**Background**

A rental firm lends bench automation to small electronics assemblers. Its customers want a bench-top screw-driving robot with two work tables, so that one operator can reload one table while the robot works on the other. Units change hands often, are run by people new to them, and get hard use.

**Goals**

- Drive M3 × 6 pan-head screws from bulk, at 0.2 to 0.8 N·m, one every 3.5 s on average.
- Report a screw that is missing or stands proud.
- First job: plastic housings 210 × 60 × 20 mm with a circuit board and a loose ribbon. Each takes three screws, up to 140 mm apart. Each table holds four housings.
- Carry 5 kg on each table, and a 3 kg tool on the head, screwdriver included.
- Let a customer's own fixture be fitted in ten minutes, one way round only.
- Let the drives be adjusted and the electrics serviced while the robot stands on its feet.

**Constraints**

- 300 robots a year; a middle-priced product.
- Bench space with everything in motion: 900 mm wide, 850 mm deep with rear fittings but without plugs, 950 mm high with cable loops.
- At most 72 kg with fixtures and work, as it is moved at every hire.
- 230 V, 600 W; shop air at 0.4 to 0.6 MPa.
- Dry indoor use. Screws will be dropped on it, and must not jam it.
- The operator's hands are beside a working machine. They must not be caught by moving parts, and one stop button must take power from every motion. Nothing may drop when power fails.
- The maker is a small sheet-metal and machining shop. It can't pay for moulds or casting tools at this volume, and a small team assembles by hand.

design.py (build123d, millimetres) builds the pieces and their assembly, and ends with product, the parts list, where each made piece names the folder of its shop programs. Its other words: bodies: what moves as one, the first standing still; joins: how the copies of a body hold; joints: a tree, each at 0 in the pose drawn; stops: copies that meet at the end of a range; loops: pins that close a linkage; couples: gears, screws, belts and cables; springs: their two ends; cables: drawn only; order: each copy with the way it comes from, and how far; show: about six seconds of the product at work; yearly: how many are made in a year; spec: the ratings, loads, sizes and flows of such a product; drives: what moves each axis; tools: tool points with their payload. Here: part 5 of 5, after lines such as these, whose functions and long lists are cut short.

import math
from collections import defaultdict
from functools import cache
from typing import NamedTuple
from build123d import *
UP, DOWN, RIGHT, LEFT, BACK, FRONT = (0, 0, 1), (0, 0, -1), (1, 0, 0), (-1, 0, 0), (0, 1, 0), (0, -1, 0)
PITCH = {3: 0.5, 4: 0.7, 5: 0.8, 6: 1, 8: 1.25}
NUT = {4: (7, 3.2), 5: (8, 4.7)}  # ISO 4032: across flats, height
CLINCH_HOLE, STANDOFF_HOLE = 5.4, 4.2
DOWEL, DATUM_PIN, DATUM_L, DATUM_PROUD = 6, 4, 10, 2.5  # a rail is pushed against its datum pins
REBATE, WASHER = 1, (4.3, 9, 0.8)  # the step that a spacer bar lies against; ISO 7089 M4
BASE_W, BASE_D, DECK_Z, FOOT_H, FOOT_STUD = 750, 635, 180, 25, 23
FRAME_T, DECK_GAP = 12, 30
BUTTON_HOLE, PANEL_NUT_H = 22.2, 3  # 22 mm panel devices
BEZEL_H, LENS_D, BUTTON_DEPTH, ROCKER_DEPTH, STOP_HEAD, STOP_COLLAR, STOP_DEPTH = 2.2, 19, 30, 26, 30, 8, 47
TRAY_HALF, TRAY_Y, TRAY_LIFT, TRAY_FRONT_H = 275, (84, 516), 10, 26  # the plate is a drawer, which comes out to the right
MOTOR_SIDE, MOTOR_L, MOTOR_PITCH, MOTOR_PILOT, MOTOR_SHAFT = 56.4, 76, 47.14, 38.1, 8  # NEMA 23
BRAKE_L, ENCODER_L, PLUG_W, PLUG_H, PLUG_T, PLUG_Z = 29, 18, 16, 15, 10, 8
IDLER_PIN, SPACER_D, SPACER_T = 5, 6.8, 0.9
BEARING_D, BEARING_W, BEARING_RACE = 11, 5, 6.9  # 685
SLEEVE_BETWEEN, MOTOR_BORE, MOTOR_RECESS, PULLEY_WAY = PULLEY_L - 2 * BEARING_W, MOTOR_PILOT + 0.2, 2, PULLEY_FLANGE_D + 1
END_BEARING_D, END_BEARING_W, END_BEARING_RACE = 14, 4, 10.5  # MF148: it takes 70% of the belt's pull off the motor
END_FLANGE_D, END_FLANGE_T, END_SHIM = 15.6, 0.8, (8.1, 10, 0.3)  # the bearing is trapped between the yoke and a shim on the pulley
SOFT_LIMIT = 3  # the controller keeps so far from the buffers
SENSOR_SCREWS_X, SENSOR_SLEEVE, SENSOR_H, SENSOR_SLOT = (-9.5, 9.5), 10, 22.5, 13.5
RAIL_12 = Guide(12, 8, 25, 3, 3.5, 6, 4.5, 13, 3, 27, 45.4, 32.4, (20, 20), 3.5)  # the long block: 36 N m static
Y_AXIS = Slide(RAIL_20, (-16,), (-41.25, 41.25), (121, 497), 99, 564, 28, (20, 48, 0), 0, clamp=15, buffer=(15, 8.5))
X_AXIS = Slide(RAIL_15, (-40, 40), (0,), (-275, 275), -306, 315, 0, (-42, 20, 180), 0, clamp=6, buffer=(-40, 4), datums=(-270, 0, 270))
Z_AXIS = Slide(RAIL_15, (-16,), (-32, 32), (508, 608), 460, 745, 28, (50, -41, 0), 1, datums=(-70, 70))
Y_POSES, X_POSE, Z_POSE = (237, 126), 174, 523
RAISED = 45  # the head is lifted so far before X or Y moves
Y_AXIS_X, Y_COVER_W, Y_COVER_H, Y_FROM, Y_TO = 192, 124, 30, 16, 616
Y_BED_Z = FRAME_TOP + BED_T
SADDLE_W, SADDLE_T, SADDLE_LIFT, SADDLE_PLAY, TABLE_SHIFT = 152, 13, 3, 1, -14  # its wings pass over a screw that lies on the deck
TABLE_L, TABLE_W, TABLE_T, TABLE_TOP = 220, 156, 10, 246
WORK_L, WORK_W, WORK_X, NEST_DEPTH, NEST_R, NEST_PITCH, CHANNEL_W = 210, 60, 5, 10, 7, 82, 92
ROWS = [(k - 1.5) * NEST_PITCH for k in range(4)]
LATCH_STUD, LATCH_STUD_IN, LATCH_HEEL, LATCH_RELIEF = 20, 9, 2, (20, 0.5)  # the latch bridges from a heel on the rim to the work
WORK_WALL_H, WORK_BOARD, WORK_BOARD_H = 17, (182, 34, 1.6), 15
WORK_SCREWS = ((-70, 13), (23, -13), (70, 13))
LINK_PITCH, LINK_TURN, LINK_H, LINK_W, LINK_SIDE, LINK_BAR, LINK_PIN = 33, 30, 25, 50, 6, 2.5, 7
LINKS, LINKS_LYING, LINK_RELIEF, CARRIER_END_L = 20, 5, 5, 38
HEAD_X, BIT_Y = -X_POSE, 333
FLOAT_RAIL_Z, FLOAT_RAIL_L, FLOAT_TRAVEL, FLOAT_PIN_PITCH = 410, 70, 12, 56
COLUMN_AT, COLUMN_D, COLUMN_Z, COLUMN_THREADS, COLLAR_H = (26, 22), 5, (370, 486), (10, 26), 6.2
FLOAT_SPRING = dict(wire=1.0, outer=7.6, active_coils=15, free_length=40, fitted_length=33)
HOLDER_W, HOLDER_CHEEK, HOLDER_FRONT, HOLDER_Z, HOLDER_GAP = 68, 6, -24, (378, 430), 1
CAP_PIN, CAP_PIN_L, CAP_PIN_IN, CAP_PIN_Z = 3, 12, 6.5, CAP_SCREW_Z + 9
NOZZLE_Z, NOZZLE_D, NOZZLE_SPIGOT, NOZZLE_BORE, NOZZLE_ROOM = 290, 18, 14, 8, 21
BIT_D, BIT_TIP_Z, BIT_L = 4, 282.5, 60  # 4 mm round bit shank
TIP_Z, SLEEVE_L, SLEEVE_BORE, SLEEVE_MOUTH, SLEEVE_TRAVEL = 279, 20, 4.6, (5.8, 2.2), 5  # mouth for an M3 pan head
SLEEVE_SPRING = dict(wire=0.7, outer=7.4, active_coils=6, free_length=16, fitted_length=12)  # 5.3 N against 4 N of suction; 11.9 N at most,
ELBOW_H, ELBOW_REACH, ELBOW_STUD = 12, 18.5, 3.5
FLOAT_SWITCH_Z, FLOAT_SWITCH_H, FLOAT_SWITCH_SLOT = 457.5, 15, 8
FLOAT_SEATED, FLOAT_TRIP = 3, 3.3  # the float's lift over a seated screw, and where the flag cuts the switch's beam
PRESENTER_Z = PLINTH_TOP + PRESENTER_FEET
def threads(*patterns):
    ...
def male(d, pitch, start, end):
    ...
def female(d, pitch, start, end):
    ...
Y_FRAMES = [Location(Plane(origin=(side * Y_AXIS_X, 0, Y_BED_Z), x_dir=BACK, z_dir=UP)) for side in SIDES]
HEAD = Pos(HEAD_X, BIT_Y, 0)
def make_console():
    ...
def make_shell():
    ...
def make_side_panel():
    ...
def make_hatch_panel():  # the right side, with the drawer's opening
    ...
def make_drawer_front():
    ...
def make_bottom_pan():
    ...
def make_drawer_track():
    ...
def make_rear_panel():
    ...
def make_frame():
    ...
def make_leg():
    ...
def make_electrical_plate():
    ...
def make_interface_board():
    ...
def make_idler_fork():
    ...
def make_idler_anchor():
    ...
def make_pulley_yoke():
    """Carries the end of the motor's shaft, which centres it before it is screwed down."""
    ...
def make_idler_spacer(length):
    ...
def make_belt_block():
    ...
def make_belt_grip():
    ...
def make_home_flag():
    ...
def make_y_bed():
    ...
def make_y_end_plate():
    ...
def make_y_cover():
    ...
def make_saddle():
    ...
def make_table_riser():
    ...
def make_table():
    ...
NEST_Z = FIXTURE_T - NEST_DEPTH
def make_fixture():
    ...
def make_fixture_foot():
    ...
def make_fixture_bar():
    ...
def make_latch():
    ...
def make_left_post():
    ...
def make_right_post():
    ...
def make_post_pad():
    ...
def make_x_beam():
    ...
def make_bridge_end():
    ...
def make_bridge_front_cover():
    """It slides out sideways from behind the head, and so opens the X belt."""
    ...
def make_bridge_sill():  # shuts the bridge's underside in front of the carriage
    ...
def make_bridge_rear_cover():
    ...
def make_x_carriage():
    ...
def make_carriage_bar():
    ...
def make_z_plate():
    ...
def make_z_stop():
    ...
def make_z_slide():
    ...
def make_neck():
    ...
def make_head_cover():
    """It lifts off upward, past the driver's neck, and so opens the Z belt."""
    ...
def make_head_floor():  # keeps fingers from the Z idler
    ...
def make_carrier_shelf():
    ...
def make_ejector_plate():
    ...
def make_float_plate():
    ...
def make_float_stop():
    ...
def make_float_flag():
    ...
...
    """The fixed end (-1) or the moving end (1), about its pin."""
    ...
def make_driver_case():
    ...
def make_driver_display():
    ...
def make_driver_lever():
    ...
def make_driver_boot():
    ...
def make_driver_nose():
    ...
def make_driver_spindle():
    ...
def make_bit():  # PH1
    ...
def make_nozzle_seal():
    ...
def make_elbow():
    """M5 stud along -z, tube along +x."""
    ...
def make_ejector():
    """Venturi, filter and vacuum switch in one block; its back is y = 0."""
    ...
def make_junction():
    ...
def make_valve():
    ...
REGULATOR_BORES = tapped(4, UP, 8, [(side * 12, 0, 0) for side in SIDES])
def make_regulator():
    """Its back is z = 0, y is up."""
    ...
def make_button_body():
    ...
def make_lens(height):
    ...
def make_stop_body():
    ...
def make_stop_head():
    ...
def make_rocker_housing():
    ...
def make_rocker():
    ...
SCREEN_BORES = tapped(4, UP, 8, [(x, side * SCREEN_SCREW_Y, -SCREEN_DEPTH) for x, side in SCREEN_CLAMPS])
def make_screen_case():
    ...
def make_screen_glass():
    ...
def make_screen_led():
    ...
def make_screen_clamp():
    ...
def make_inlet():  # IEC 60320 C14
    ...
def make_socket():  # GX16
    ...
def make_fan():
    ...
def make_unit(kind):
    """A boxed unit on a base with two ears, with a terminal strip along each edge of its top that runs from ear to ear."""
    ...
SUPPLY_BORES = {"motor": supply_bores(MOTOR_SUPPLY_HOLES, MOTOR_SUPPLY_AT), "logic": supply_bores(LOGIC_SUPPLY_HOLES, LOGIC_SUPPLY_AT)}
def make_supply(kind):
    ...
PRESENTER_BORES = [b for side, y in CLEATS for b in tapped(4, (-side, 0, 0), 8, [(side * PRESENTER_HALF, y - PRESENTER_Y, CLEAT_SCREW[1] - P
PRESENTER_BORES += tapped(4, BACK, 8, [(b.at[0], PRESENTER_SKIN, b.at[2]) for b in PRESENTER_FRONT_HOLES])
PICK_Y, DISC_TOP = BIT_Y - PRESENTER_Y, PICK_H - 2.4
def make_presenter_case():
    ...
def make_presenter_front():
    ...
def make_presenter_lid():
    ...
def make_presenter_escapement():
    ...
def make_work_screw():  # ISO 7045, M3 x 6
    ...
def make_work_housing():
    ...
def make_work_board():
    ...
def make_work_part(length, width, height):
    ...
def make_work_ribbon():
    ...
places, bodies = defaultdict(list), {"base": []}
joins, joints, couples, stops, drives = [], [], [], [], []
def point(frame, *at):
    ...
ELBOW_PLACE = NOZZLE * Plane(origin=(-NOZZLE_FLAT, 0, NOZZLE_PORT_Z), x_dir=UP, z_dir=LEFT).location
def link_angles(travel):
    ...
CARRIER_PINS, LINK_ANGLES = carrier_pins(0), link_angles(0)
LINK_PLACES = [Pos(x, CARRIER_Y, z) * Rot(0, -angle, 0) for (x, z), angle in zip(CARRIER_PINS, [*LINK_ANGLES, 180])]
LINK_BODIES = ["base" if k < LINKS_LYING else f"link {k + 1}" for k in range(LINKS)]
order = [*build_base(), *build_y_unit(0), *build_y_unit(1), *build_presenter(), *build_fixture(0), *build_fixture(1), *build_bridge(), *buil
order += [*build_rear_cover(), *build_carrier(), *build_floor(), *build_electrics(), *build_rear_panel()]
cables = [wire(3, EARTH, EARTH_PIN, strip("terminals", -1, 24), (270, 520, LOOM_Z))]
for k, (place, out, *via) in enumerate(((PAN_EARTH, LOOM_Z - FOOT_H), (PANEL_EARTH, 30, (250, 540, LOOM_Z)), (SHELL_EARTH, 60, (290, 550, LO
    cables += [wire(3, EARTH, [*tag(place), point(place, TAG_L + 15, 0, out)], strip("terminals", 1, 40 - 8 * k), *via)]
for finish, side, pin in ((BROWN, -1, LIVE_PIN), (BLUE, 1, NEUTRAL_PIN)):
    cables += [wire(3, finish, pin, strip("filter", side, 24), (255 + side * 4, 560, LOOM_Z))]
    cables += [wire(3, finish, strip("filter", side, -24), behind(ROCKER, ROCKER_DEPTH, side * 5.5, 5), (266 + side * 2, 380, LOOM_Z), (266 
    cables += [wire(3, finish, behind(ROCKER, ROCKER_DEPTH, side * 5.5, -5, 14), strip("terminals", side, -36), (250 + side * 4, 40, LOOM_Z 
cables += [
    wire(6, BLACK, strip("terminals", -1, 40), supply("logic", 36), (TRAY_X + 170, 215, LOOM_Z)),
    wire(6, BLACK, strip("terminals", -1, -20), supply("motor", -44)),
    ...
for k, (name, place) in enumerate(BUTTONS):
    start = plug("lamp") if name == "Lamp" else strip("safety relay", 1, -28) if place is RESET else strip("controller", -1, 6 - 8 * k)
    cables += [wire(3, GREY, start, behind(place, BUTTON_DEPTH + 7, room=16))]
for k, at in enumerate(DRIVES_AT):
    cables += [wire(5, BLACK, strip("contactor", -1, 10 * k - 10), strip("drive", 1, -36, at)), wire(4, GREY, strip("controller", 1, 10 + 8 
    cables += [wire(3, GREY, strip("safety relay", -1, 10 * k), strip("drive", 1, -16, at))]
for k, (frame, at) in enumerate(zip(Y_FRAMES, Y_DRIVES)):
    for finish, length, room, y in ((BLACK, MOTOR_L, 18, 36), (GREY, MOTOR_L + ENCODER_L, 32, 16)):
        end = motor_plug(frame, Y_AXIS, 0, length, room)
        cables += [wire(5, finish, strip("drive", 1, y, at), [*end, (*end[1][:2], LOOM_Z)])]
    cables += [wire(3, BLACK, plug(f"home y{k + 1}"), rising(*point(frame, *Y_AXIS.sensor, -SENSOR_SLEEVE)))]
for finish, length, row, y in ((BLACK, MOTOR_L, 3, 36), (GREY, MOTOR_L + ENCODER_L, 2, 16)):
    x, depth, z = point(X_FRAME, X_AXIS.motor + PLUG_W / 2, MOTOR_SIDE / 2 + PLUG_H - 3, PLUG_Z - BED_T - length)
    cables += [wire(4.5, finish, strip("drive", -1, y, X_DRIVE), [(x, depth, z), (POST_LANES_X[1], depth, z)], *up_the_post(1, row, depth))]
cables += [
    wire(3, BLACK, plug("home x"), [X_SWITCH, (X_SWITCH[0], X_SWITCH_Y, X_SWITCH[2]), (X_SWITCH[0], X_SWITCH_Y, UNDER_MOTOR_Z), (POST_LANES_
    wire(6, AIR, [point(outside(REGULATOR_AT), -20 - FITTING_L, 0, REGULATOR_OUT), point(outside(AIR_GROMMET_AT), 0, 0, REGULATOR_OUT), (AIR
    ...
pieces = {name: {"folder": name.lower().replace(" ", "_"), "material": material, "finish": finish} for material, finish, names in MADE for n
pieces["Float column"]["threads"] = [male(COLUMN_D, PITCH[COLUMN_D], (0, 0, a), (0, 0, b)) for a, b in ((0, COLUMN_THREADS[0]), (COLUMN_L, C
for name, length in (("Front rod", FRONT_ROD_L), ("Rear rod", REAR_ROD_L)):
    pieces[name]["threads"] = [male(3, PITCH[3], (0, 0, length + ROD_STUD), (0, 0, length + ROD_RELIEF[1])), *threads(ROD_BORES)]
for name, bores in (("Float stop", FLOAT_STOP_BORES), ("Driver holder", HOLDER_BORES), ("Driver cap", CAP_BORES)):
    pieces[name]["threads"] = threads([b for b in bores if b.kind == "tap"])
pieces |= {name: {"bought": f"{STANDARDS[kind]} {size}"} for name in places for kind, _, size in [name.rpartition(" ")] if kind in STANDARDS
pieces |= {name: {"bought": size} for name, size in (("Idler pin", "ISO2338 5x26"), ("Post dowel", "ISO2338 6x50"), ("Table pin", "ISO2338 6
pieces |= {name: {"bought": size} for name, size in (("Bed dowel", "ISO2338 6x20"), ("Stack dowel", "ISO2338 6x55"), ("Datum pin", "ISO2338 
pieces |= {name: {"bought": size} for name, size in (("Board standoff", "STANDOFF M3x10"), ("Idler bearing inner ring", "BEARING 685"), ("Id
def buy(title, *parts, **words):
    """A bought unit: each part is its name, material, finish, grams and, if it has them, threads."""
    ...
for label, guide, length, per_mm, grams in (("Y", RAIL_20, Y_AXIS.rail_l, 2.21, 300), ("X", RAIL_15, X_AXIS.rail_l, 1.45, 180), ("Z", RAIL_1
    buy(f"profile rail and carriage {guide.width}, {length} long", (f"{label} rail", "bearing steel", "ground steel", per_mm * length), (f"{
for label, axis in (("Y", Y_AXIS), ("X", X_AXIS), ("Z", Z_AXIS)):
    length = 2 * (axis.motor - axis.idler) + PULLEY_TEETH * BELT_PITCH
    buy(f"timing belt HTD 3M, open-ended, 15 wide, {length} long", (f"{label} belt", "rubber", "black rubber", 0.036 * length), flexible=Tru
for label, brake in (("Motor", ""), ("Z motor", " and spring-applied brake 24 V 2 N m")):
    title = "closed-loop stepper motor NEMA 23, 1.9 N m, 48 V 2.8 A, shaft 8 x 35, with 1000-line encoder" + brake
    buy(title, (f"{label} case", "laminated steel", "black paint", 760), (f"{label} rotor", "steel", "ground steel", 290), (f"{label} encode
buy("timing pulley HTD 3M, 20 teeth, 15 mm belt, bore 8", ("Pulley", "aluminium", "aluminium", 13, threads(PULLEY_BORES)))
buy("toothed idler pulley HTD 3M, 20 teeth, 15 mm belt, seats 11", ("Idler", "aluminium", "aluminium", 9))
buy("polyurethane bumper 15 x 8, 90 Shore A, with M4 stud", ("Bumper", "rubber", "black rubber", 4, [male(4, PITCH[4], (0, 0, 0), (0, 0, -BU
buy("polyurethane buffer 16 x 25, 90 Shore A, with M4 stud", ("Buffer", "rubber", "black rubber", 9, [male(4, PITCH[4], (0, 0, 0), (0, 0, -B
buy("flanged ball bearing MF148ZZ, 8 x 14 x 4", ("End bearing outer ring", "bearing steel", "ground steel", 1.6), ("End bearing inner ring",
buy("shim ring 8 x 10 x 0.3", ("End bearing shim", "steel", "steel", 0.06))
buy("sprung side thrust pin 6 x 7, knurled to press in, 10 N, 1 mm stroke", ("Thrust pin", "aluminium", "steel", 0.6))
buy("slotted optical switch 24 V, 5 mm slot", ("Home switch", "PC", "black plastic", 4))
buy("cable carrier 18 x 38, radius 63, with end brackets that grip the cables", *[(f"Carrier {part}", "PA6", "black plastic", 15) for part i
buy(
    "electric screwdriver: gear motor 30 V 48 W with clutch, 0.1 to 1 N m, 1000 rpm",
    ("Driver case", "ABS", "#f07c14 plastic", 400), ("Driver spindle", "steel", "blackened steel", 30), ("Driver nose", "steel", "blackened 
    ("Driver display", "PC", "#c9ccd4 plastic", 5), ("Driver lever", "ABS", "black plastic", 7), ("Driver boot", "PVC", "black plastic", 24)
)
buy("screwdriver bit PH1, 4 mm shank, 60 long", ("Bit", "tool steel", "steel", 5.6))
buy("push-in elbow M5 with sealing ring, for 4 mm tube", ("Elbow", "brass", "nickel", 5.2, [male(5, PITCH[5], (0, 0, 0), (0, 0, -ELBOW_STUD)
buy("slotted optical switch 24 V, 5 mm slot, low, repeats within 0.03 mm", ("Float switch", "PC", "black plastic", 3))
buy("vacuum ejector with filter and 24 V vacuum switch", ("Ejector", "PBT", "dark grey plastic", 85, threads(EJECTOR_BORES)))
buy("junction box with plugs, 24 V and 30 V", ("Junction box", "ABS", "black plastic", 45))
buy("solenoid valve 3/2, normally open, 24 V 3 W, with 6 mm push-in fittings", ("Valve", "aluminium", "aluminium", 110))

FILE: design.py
buy("filter regulator with gauge, 0.05 to 0.85 MPa", ("Regulator", "aluminium", "dark grey paint", 220, threads(REGULATOR_BORES)))
BARREL = [male(22, 1, (0, 0, 0), (0, 0, -16))]
for name, title, lens in (("Green button", "push button 22 mm, green, 24 V", "#0f8a58"), ("Red button", "push button 22 mm, red, 24 V", "#a81824"), ("Lit button", "push button 22 mm, green, lit 24 V", "#6ff0c0"), ("Lamp", "signal lamp 22 mm, amber, LED 24 V", "#ff8a30")):
    buy(title, (f"{name} body", "stainless steel", "stainless steel", 29, BARREL), (f"{name} lens", "PC", f"{lens} plastic", 1))
buy("buzzer 22 mm, 24 V", ("Buzzer body", "PA6", "black plastic", 14, BARREL), ("Buzzer cap", "PA6", "black plastic", 1))
buy("emergency stop button 22 mm, twist release, 2 NC, 24 V", ("Stop button body", "PA6", "black plastic", 36, BARREL), ("Stop button head", "PA6", "#b81c28 plastic", 14))
for size, grams in ((22, 5), (16, 3)):
    buy(f"panel nut M{size}x1", (f"Panel nut M{size}", "brass", "nickel", grams, [female(size, 1, (0, 0, 0), (0, 0, PANEL_NUT_H))]))
buy("lit rocker switch, 2-pole, 16 A, 230 V", ("Rocker housing", "PA6", "black plastic", 11), ("Rocker", "PC", "#e02018 plastic", 2))
buy(
    "touch panel 24 V 5 W, RS-232, with four panel clamps",
    ("Screen case", "ABS", "#3c3f46 plastic", 480, threads(SCREEN_BORES)), ("Screen glass", "glass", "#6cc4ee plastic", 24), ("Screen lamp", "PC", "white plastic", 0.03), ("Screen clamp", "steel", "zinc steel", 6),
)
buy("IEC C14 mains inlet 230 V with slow 5 A fuse, snap-in", ("Mains inlet", "PA6", "black plastic", 17))
buy("round panel socket GX16, 6 pins, 24 V", ("Socket", "zinc", "nickel", 13, [male(16, 1, (0, 0, 0), (0, 0, -16))]))
buy("fan 80 x 25, 24 V 2.4 W", ("Fan", "PBT", "black plastic", 80))
buy("closed-loop stepper drive 48 V, 5.6 A peak", ("Drive", "aluminium", "black paint", 280))
buy("four-axis motion controller 24 V 10 W", ("Controller", "steel", "dark grey paint", 450))
buy("screwdriver controller 230 V to 30 V 70 W", ("Driver box", "ABS", "black plastic", 420))
buy("contactor, 4 poles for 230 V 9 A or 48 V DC 16 A, with mirror contact, coil 24 V with varistor", ("Contactor", "PA6", "grey plastic", 260))
buy("safety relay 24 V, two channels, monitored reset, 3 NO and a signal contact", ("Safety relay", "PA6", "yellow plastic", 200))
buy("terminal block 230 V 15 A, with earth bar and cover", ("Terminals", "PA6", "grey plastic", 90))
buy("mains filter 230 V 6 A, with block terminals", ("Filter", "PBT", "black plastic", 170))
buy("enclosed power supply 230 V to 48 V 350 W", ("Motor supply", "aluminium", "aluminium", 760, threads(SUPPLY_BORES["motor"])))
buy("enclosed power supply 230 V to 24 V 108 W", ("Logic supply", "aluminium", "aluminium", 340, threads(SUPPLY_BORES["logic"])))
buy("ring terminal M4", ("Earth tag", "copper", "tin", 1.2))
buy("hexagon standoff M4 x 30, male-female", ("Deck standoff", "brass", "brass", 10.5, [male(4, PITCH[4], (0, 0, 0), (0, 0, -8)), female(4, PITCH[4], (0, 0, DECK_GAP), (0, 0, DECK_GAP - 10))]))
buy("rubber foot 40 x 25 with M8 stud", ("Foot", "rubber", "black rubber", 55, [male(8, PITCH[8], (0, 0, 0), (0, 0, FOOT_STUD))]))
buy("rubber grommet 10 x 7 for 1.5 mm sheet", ("Grommet", "rubber", "black rubber", 0.6), flexible=True)
buy(
    "automatic screw presenter for M3, 24 V 12 W, with ready signal",
    ("Presenter case", "steel", "black paint", 2350, threads(PRESENTER_BORES)), ("Presenter front", "stainless steel", "#c8cad0 paint", 300), ("Presenter lid", "PC", "#2a2e30 plastic", 40),
    ("Presenter escapement", "aluminium", "steel", 190),
)
buy("work piece: pan head screw, 3 x 6", ("Work screw", "steel", "zinc steel", 0.65), prop=True)
buy(
    "work piece: housing with its circuit board",
    ("Work housing", "ABS", "black plastic", 90), ("Work board", "FR4", "#1d6a44 plastic", 18), ("Work plug", "PA6", "white plastic", 0.6), ("Work chip", "PA6", "#8a9a96 plastic", 0.3), ("Work ribbon", "PET", "white plastic", 0.4),
    prop=True,
)
pieces["Work ribbon"]["flexible"] = True

springs = [
    {"copy": "Float spring-1", "from": ["float", point(HEAD, *COLUMN_AT, HOLDER_Z[1])], "to": ["z slide", point(HEAD, *COLUMN_AT, HOLDER_Z[1] + FLOAT_SPRING["fitted_length"])]},
    {"copy": "Sleeve spring-1", "from": ["sleeve", point(HEAD, 0, 0, TIP_Z + SLEEVE_L)], "to": ["float", point(HEAD, 0, 0, NOZZLE_Z + NOZZLE_ROOM)]},
]


# ---------------------------------------------------------------- the work cycle

AT_PICK, AT_WORK = PRESENTER_Z + DISC_TOP - TIP_Z, TABLE_TOP + NEST_Z + WORK_BOARD_H - TIP_Z  # where the sleeve lands
SLEEVE_AT_PICK, SLEEVE_SEATED = 1, 2.5  # how far it is pushed in: the bit over the screw's head, and on the floor of its recess


def traverse(start, end, seconds, **others):
    """The head runs along the bridge, the carrier rolls with it, and other joints go from their first value to their second."""
    count, moves = math.ceil(abs(end - start) / (LINK_PITCH / 2)), []
    for share in (k / count for k in range(1, count + 1)):
        x = start + (end - start) * share
        turns = [new - old for new, old in zip(link_angles(x), LINK_ANGLES)]
        links = {LINK_BODIES[k]: round(turns[k] - turns[k - 1], 3) for k in range(LINKS_LYING, LINKS)}
        moves.append({"move": {"x": round(x, 3), **links, **{name: a + (b - a) * share for name, (a, b) in others.items()}}, "seconds": seconds / count, "steady": True})
    return moves


def stroke(touch, spindle, sleeve, lift=0):
    """Down with the bit turning until the sleeve lands, on against the sleeve's spring and then the float's, and up again."""
    moves = [{"z": touch, "spindle": spindle - 720}, {"z": touch - sleeve, "sleeve": sleeve, "spindle": spindle - 360}, {"z": touch - sleeve - lift, "float": lift, "spindle": spindle}]
    moves += [{"z": touch, "sleeve": 0, "float": 0}, {"z": RAISED}]
    return [{"move": move, "seconds": seconds} for move, seconds in zip(moves, (0.25, 0.15, 0.15, 0.05, 0.25))]


X_PICK, X_RIGHT = -X_POSE, -X_POSE - Y_AXIS_X - WORK_X - WORK_SCREWS[2][0]
Y1_LOAD = Y_AXIS.ends[0] + SOFT_LIMIT - Y_POSES[0]
Y2_WORK = BIT_Y - WORK_SCREWS[2][1] - ROWS[0] - TABLE_SHIFT - Y_POSES[1]
show = [*stroke(AT_WORK, 720, SLEEVE_SEATED, FLOAT_SEATED), *traverse(0, X_PICK, 0.9, y1=(0, Y1_LOAD), y2=(0, Y2_WORK / 2)), *stroke(AT_PICK, 1440, SLEEVE_AT_PICK)]
show += [*traverse(X_PICK, X_RIGHT, 1.1, y2=(Y2_WORK / 2, Y2_WORK)), *stroke(AT_WORK, 2520, SLEEVE_SEATED, FLOAT_SEATED), *traverse(X_RIGHT, 0, 1.5, y1=(Y1_LOAD, 0), y2=(Y2_WORK, 0))]

if __name__ == "__main__":
    assembly = Compound(children=[
        *[place * make_frame() for place in places["Frame"]],  # Frame
        *[place * make_leg() for place in places["Leg"]],  # Leg
        *[place * make_cap_screw(8, 30) for place in places["Screw M8x30"]],  # Screw M8x30
        *[place * make_dowel(DOWEL, 50) for place in places["Post dowel"]],  # Post dowel
        *[place * make_dowel(DOWEL, 20) for place in places["Bed dowel"]],  # Bed dowel
        *[place * make_post_pad() for place in places["Post pad"]],  # Post pad
        *[place * make_deck_standoff() for place in places["Deck standoff"]],  # Deck standoff
        *[place * make_earth_tag() for place in places["Earth tag"]],  # Earth tag
        *[place * make_button_screw(4, 10) for place in places["Button screw M4x10"]],  # Button screw M4x10
        *[place * make_shell() for place in places["Shell"]],  # Shell
        *[place * make_side_panel() for place in places["Side panel"]],  # Side panel
        *[place * make_hatch_panel() for place in places["Hatch panel"]],  # Hatch panel
        *[place * make_console() for place in places["Console"]],  # Console
        *[place * make_earth_stud() for place in places["Earth stud"]],  # Earth stud
        *[place * make_nut(4, *NUT[4]) for place in places["Nut M4"]],  # Nut M4
        *[place * make_clinch_nut() for place in places["Clinch nut M4"]],  # Clinch nut M4
        *[place * make_lens(4) for place in places["Lit button lens"]],  # Lit button lens
        *[place * make_button_body() for place in places["Lit button body"]],  # Lit button body
        *[place * make_nut(22, 25, PANEL_NUT_H) for place in places["Panel nut M22"]],  # Panel nut M22
        *[place * make_lens(4) for place in places["Red button lens"]],  # Red button lens
        *[place * make_button_body() for place in places["Red button body"]],  # Red button body
        *[place * make_lens(4) for place in places["Green button lens"]],  # Green button lens
        *[place * make_button_body() for place in places["Green button body"]],  # Green button body
        *[place * make_lens(7) for place in places["Lamp lens"]],  # Lamp lens
        *[place * make_button_body() for place in places["Lamp body"]],  # Lamp body
        *[place * make_stop_head() for place in places["Stop button head"]],  # Stop button head
        *[place * make_stop_body() for place in places["Stop button body"]],  # Stop button body
        *[place * make_rocker_housing() for place in places["Rocker housing"]],  # Rocker housing
        *[place * make_rocker() for place in places["Rocker"]],  # Rocker
        *[place * make_screen_case() for place in places["Screen case"]],  # Screen case
        *[place * make_screen_glass() for place in places["Screen glass"]],  # Screen glass
        *[place * make_screen_led() for place in places["Screen lamp"]],  # Screen lamp
        *[place * make_screen_clamp() for place in places["Screen clamp"]],  # Screen clamp
        *[place * make_button_screw(4, 8) for place in places["Button screw M4x8"]],  # Button screw M4x8
        *[place * make_grommet() for place in places["Grommet"]],  # Grommet
        *[place * make_y_bed() for place in places["Y bed"]],  # Y bed
        *[place * make_rail(Y_AXIS.guide, Y_AXIS.rail_l) for place in places["Y rail"]],  # Y rail
        *[place * make_cap_screw(5, 16) for place in places["Screw M5x16"]],  # Screw M5x16
        *[place * make_rail_block(Y_AXIS.guide) for place in places["Y rail block"]],  # Y rail block
        *[place * make_bumper() for place in places["Bumper"]],  # Bumper
        *[place * make_buffer() for place in places["Buffer"]],  # Buffer
        *[place * make_slot_switch(SENSOR_H, SENSOR_SLOT, SENSOR_SLEEVE) for place in places["Home switch"]],  # Home switch
        *[place * make_cap_screw(3, 8) for place in places["Screw M3x8"]],  # Screw M3x8
        *[place * make_motor_case() for place in places["Motor case"]],  # Motor case
        *[place * make_motor_rotor() for place in places["Motor rotor"]],  # Motor rotor
        *[place * make_motor_cap(ENCODER_L) for place in places["Motor encoder"]],  # Motor encoder
        *[place * make_pulley() for place in places["Pulley"]],  # Pulley
        *[place * make_set_screw(3, 4) for place in places["Set screw M3x4"]],  # Set screw M3x4
        *[place * make_cap_screw(5, 12) for place in places["Screw M5x12"]],  # Screw M5x12
        *[place * make_idler() for place in places["Idler"]],  # Idler
        *[place * make_idler_fork() for place in places["Idler fork"]],  # Idler fork
        *[place * make_ring(BEARING_RACE, BEARING_D, BEARING_W) for place in places["Idler bearing outer ring"]],  # Idler bearing outer ring
        *[place * make_ring(IDLER_PIN, BEARING_RACE, BEARING_W) for place in places["Idler bearing inner ring"]],  # Idler bearing inner ring
        *[place * make_idler_spacer(SLEEVE_BETWEEN) for place in places["Idler sleeve"]],  # Idler sleeve
        *[place * make_idler_spacer(SPACER_T) for place in places["Idler spacer"]],  # Idler spacer
        *[place * make_dowel(IDLER_PIN, 26) for place in places["Idler pin"]],  # Idler pin
        *[place * make_cap_screw(4, 16) for place in places["Screw M4x16"]],  # Screw M4x16
        *[place * make_belt_block() for place in places["Belt block"]],  # Belt block
        *[place * make_belt_grip() for place in places["Belt grip"]],  # Belt grip
        *[place * make_cap_screw(3, 12) for place in places["Screw M3x12"]],  # Screw M3x12
        *[place * make_belt(Y_AXIS.motor - Y_AXIS.idler) for place in places["Y belt"]],  # Y belt
        *[place * make_cap_screw(4, 10) for place in places["Screw M4x10"]],  # Screw M4x10
        *[place * make_pulley_yoke() for place in places["Pulley yoke"]],  # Pulley yoke
        *[place * make_ring(*END_SHIM) for place in places["End bearing shim"]],  # End bearing shim
        *[place * make_end_bearing_outer_ring() for place in places["End bearing outer ring"]],  # End bearing outer ring
        *[place * make_ring(MOTOR_SHAFT, END_BEARING_RACE, END_BEARING_W) for place in places["End bearing inner ring"]],  # End bearing inner ring
        *[place * make_cap_screw(3, 30) for place in places["Screw M3x30"]],  # Screw M3x30
        *[place * make_idler_anchor() for place in places["Idler anchor"]],  # Idler anchor
        *[place * make_y_end_plate() for place in places["Y end plate"]],  # Y end plate
        *[place * make_cap_screw(4, 20) for place in places["Screw M4x20"]],  # Screw M4x20
        *[place * make_cap_screw(6, 20) for place in places["Screw M6x20"]],  # Screw M6x20
        *[place * make_saddle() for place in places["Saddle"]],  # Saddle
        *[place * make_home_flag() for place in places["Home flag"]],  # Home flag
        *[place * make_button_screw(3, 8) for place in places["Button screw M3x8"]],  # Button screw M3x8
        *[place * make_y_cover() for place in places["Y cover"]],  # Y cover
        *[place * make_table_riser() for place in places["Table riser"]],  # Table riser
        *[place * make_table() for place in places["Table"]],  # Table
        *[place * make_dowel(DOWEL, 20) for place in places["Table pin"]],  # Table pin
        *[place * make_dowel(DOWEL, 55) for place in places["Stack dowel"]],  # Stack dowel
        *[place * make_cap_screw(5, 50) for place in places["Screw M5x50"]],  # Screw M5x50
        *[place * make_presenter_plinth() for place in places["Presenter plinth"]],  # Presenter plinth
        *[place * make_presenter_case() for place in places["Presenter case"]],  # Presenter case
        *[place * make_presenter_front() for place in places["Presenter front"]],  # Presenter front
        *[place * make_presenter_lid() for place in places["Presenter lid"]],  # Presenter lid
        *[place * make_presenter_escapement() for place in places["Presenter escapement"]],  # Presenter escapement
        *[place * make_presenter_cleat() for place in places["Presenter cleat"]],  # Presenter cleat
        *[place * make_button_screw(4, 6) for place in places["Button screw M4x6"]],  # Button screw M4x6
        *[place * make_work_screw() for place in places["Work screw"]],  # Work screw
        *[place * make_button_screw(4, 16) for place in places["Button screw M4x16"]],  # Button screw M4x16
        *[place * make_fixture() for place in places["Fixture"]],  # Fixture
        *[place * make_fixture_foot() for place in places["Fixture foot"]],  # Fixture foot
        *[place * make_thrust_pin() for place in places["Thrust pin"]],  # Thrust pin
        *[place * make_dowel(DATUM_PIN, DATUM_L) for place in places["Datum pin"]],  # Datum pin
        *[place * make_cap_screw(5, 35) for place in places["Screw M5x35"]],  # Screw M5x35
        *[place * make_work_housing() for place in places["Work housing"]],  # Work housing
        *[place * make_work_board() for place in places["Work board"]],  # Work board
        *[place * make_work_part(6, 24, 5) for place in places["Work plug"]],  # Work plug
        *[place * make_work_part(12, 8, 1.5) for place in places["Work chip"]],  # Work chip
        *[place * make_work_ribbon() for place in places["Work ribbon"]],  # Work ribbon
        *[place * make_fixture_bar() for place in places["Fixture bar"]],  # Fixture bar
        *[place * make_button_screw(4, 12) for place in places["Button screw M4x12"]],  # Button screw M4x12
        *[place * make_set_screw(4, LATCH_STUD) for place in places["Set screw M4x20"]],  # Set screw M4x20
        *[place * make_latch() for place in places["Latch"]],  # Latch
        *[place * make_wing_nut() for place in places["Wing nut"]],  # Wing nut
        *[place * make_left_post() for place in places["Left post"]],  # Left post
        *[place * make_right_post() for place in places["Right post"]],  # Right post
        *[place * make_cap_screw(8, 60) for place in places["Screw M8x60"]],  # Screw M8x60
        *[place * make_x_beam() for place in places["X beam"]],  # X beam
        *[place * make_rail(X_AXIS.guide, X_AXIS.rail_l) for place in places["X rail"]],  # X rail
        *[place * make_rail_block(X_AXIS.guide) for place in places["X rail block"]],  # X rail block
        *[place * make_belt(X_AXIS.motor - X_AXIS.idler) for place in places["X belt"]],  # X belt
        *[place * make_cap_screw(8, 20) for place in places["Screw M8x20"]],  # Screw M8x20
        *[place * make_cap_screw(4, 50) for place in places["Screw M4x50"]],  # Screw M4x50
        *[place * make_x_carriage() for place in places["X carriage"]],  # X carriage
        *[place * make_cap_screw(4, 12) for place in places["Screw M4x12"]],  # Screw M4x12
        *[place * make_bridge_sill() for place in places["Bridge sill"]],  # Bridge sill
        *[place * make_ring(*WASHER) for place in places["Washer M4"]],  # Washer M4
        *[place * make_bridge_end() for place in places["Bridge end"]],  # Bridge end
        *[place * make_bridge_front_cover() for place in places["Bridge front cover"]],  # Bridge front cover
        *[place * make_bridge_rear_cover() for place in places["Bridge rear cover"]],  # Bridge rear cover
        *[place * make_carriage_bar() for place in places["Carriage bar"]],  # Carriage bar
        *[place * make_z_plate() for place in places["Z plate"]],  # Z plate
        *[place * make_z_stop() for place in places["Z stop"]],  # Z stop
        *[place * make_rail(Z_AXIS.guide, Z_AXIS.rail_l) for place in places["Z rail"]],  # Z rail
        *[place * make_rail_block(Z_AXIS.guide) for place in places["Z rail block"]],  # Z rail block

        *[place * make_motor_case() for place in places["Z motor case"]],  # Z motor case
        *[place * make_motor_rotor() for place in places["Z motor rotor"]],  # Z motor rotor
        *[place * make_motor_cap(BRAKE_L) for place in places["Z motor brake"]],  # Z motor brake
        *[place * make_motor_cap(ENCODER_L) for place in places["Z motor encoder"]],  # Z motor encoder
        *[place * make_belt(Z_AXIS.motor - Z_AXIS.idler) for place in places["Z belt"]],  # Z belt
        *[place * make_junction() for place in places["Junction box"]],  # Junction box
        *[place * make_carrier_shelf() for place in places["Carrier shelf"]],  # Carrier shelf
        *[place * make_ejector_plate() for place in places["Ejector plate"]],  # Ejector plate
        *[place * make_ejector() for place in places["Ejector"]],  # Ejector
        *[place * make_z_slide() for place in places["Z slide"]],  # Z slide
        *[place * make_cap_screw(4, 14) for place in places["Screw M4x14"]],  # Screw M4x14
        *[place * make_head_floor() for place in places["Head floor"]],  # Head floor
        *[place * make_button_screw(3, 6) for place in places["Button screw M3x6"]],  # Button screw M3x6
        *[place * make_head_cover() for place in places["Head cover"]],  # Head cover
        *[place * make_neck() for place in places["Neck"]],  # Neck
        *[place * make_float_plate() for place in places["Float plate"]],  # Float plate
        *[place * make_cap_screw(4, 40) for place in places["Screw M4x40"]],  # Screw M4x40
        *[place * make_rail(RAIL_12, FLOAT_RAIL_L) for place in places["Float rail"]],  # Float rail
        *[place * make_cap_screw(3, 10) for place in places["Screw M3x10"]],  # Screw M3x10
        *[place * make_rail_block(RAIL_12) for place in places["Float rail block"]],  # Float rail block
        *[place * make_driver_holder() for place in places["Driver holder"]],  # Driver holder
        *[place * make_float_column() for place in places["Float column"]],  # Float column
        *[place * make_collar_nut() for place in places["Collar nut"]],  # Collar nut
        *[place * make_spring(**FLOAT_SPRING) for place in places["Float spring"]],  # Float spring
        *[place * make_cap_screw(3, 6) for place in places["Screw M3x6"]],  # Screw M3x6
        *[place * make_float_stop() for place in places["Float stop"]],  # Float stop
        *[place * make_nut(5, *NUT[5]) for place in places["Nut M5"]],  # Nut M5
        *[place * make_slot_switch(FLOAT_SWITCH_H, FLOAT_SWITCH_SLOT) for place in places["Float switch"]],  # Float switch
        *[place * make_float_flag() for place in places["Float flag"]],  # Float flag
        *[place * make_dowel(CAP_PIN, CAP_PIN_L) for place in places["Cap pin"]],  # Cap pin
        *[place * make_driver_case() for place in places["Driver case"]],  # Driver case
        *[place * make_driver_spindle() for place in places["Driver spindle"]],  # Driver spindle
        *[place * make_driver_boot() for place in places["Driver boot"]],  # Driver boot
        *[place * make_driver_nose() for place in places["Driver nose"]],  # Driver nose
        *[place * make_driver_display() for place in places["Driver display"]],  # Driver display
        *[place * make_driver_lever() for place in places["Driver lever"]],  # Driver lever
        *[place * make_driver_cap() for place in places["Driver cap"]],  # Driver cap
        *[place * make_cap_screw(3, 35) for place in places["Screw M3x35"]],  # Screw M3x35
        *[place * make_bit() for place in places["Bit"]],  # Bit
        *[place * make_nozzle_rod(FRONT_ROD_L) for place in places["Front rod"]],  # Front rod
        *[place * make_nozzle_rod(REAR_ROD_L) for place in places["Rear rod"]],  # Rear rod
        *[place * make_nozzle_body() for place in places["Nozzle body"]],  # Nozzle body
        *[place * make_nozzle_seal() for place in places["Nozzle seal"]],  # Nozzle seal
        *[place * make_bit_bush() for place in places["Bit bush"]],  # Bit bush
        *[place * make_spring(**SLEEVE_SPRING) for place in places["Sleeve spring"]],  # Sleeve spring
        *[place * make_nozzle_sleeve() for place in places["Nozzle sleeve"]],  # Nozzle sleeve
        *[place * make_set_screw(3, 5) for place in places["Set screw M3x5"]],  # Set screw M3x5
        *[place * make_elbow() for place in places["Elbow"]],  # Elbow
        *[place * make_nozzle_plate() for place in places["Nozzle plate"]],  # Nozzle plate
        *[place * make_cap_screw(3, 16) for place in places["Screw M3x16"]],  # Screw M3x16
        *[place * make_carrier_link() for place in places["Carrier link"]],  # Carrier link
        *[place * make_carrier_end(-1) for place in places["Carrier fixed end"]],  # Carrier fixed end
        *[place * make_carrier_end(1) for place in places["Carrier moving end"]],  # Carrier moving end
        *[place * make_electrical_plate() for place in places["Electrical plate"]],  # Electrical plate
        *[place * make_bottom_pan() for place in places["Bottom pan"]],  # Bottom pan
        *[place * make_ring(3, STANDOFF_HOLE, TRAY_LIFT) for place in places["Board standoff"]],  # Board standoff
        *[place * make_supply("motor") for place in places["Motor supply"]],  # Motor supply
        *[place * make_supply("logic") for place in places["Logic supply"]],  # Logic supply
        *[place * make_unit("drive") for place in places["Drive"]],  # Drive
        *[place * make_unit("controller") for place in places["Controller"]],  # Controller
        *[place * make_unit("driver box") for place in places["Driver box"]],  # Driver box
        *[place * make_unit("contactor") for place in places["Contactor"]],  # Contactor
        *[place * make_unit("safety relay") for place in places["Safety relay"]],  # Safety relay
        *[place * make_unit("terminals") for place in places["Terminals"]],  # Terminals
        *[place * make_unit("filter") for place in places["Filter"]],  # Filter
        *[place * make_valve() for place in places["Valve"]],  # Valve
        *[place * make_cap_screw(4, 25) for place in places["Screw M4x25"]],  # Screw M4x25
        *[place * make_interface_board() for place in places["Interface board"]],  # Interface board
        *[place * make_drawer_track() for place in places["Drawer track"]],  # Drawer track
        *[place * make_drawer_front() for place in places["Drawer front"]],  # Drawer front
        *[place * make_foot() for place in places["Foot"]],  # Foot
        *[place * make_rear_panel() for place in places["Rear panel"]],  # Rear panel
        *[place * make_inlet() for place in places["Mains inlet"]],  # Mains inlet
        *[place * make_fan() for place in places["Fan"]],  # Fan
        *[place * make_button_screw(4, 30) for place in places["Button screw M4x30"]],  # Button screw M4x30
        *[place * make_socket() for place in places["Socket"]],  # Socket
        *[place * make_nut(16, 19, PANEL_NUT_H) for place in places["Panel nut M16"]],  # Panel nut M16
        *[place * make_lens(BEZEL_H) for place in places["Buzzer cap"]],  # Buzzer cap
        *[place * make_button_body() for place in places["Buzzer body"]],  # Buzzer body
        *[place * make_regulator() for place in places["Regulator"]],  # Regulator
    ])

product = {
    "name": "Benchtop two-table screw-driving robot",
    "yearly": 300,
    "pieces": pieces,
    "bodies": bodies,
    "joins": joins,
    "joints": joints,
    "stops": stops,
    "couples": couples,
    "loops": [{"between": [LINK_BODIES[-1], "x carriage"], "at": point(LINK_PLACES[-1], 0, 0, 0), "axis": FRONT}],
    "springs": springs,
    "cables": cables,
    "drives": drives,
    "tools": [{"on": "Driver holder-1", "at": point(HEAD, 0, 0, BIT_TIP_Z), "payload_kg": 3}, *[{"on": f"Fixture-{k + 1}", "at": point(Y_FRAMES[k], Y_POSES[k] + TABLE_SHIFT, 0, TABLE_TOP + NEST_Z - Y_BED_Z), "payload_kg": 5} for k in range(2)]],
    "order": order,
    "show": show,
    "spec": {
        "grams": 72000,
        "volts": 230,
        "watts": 600,
        "flows": [{"of": "air", "bar": 0.8, "in": point(HEAD, 0, 0, TIP_Z + 1), "out": point(ELBOW_PLACE, ELBOW_REACH - 2, 0, ELBOW_H)}],  # the suction that holds the screw: 0.8 bar under the room's pressure, not over
    },
}
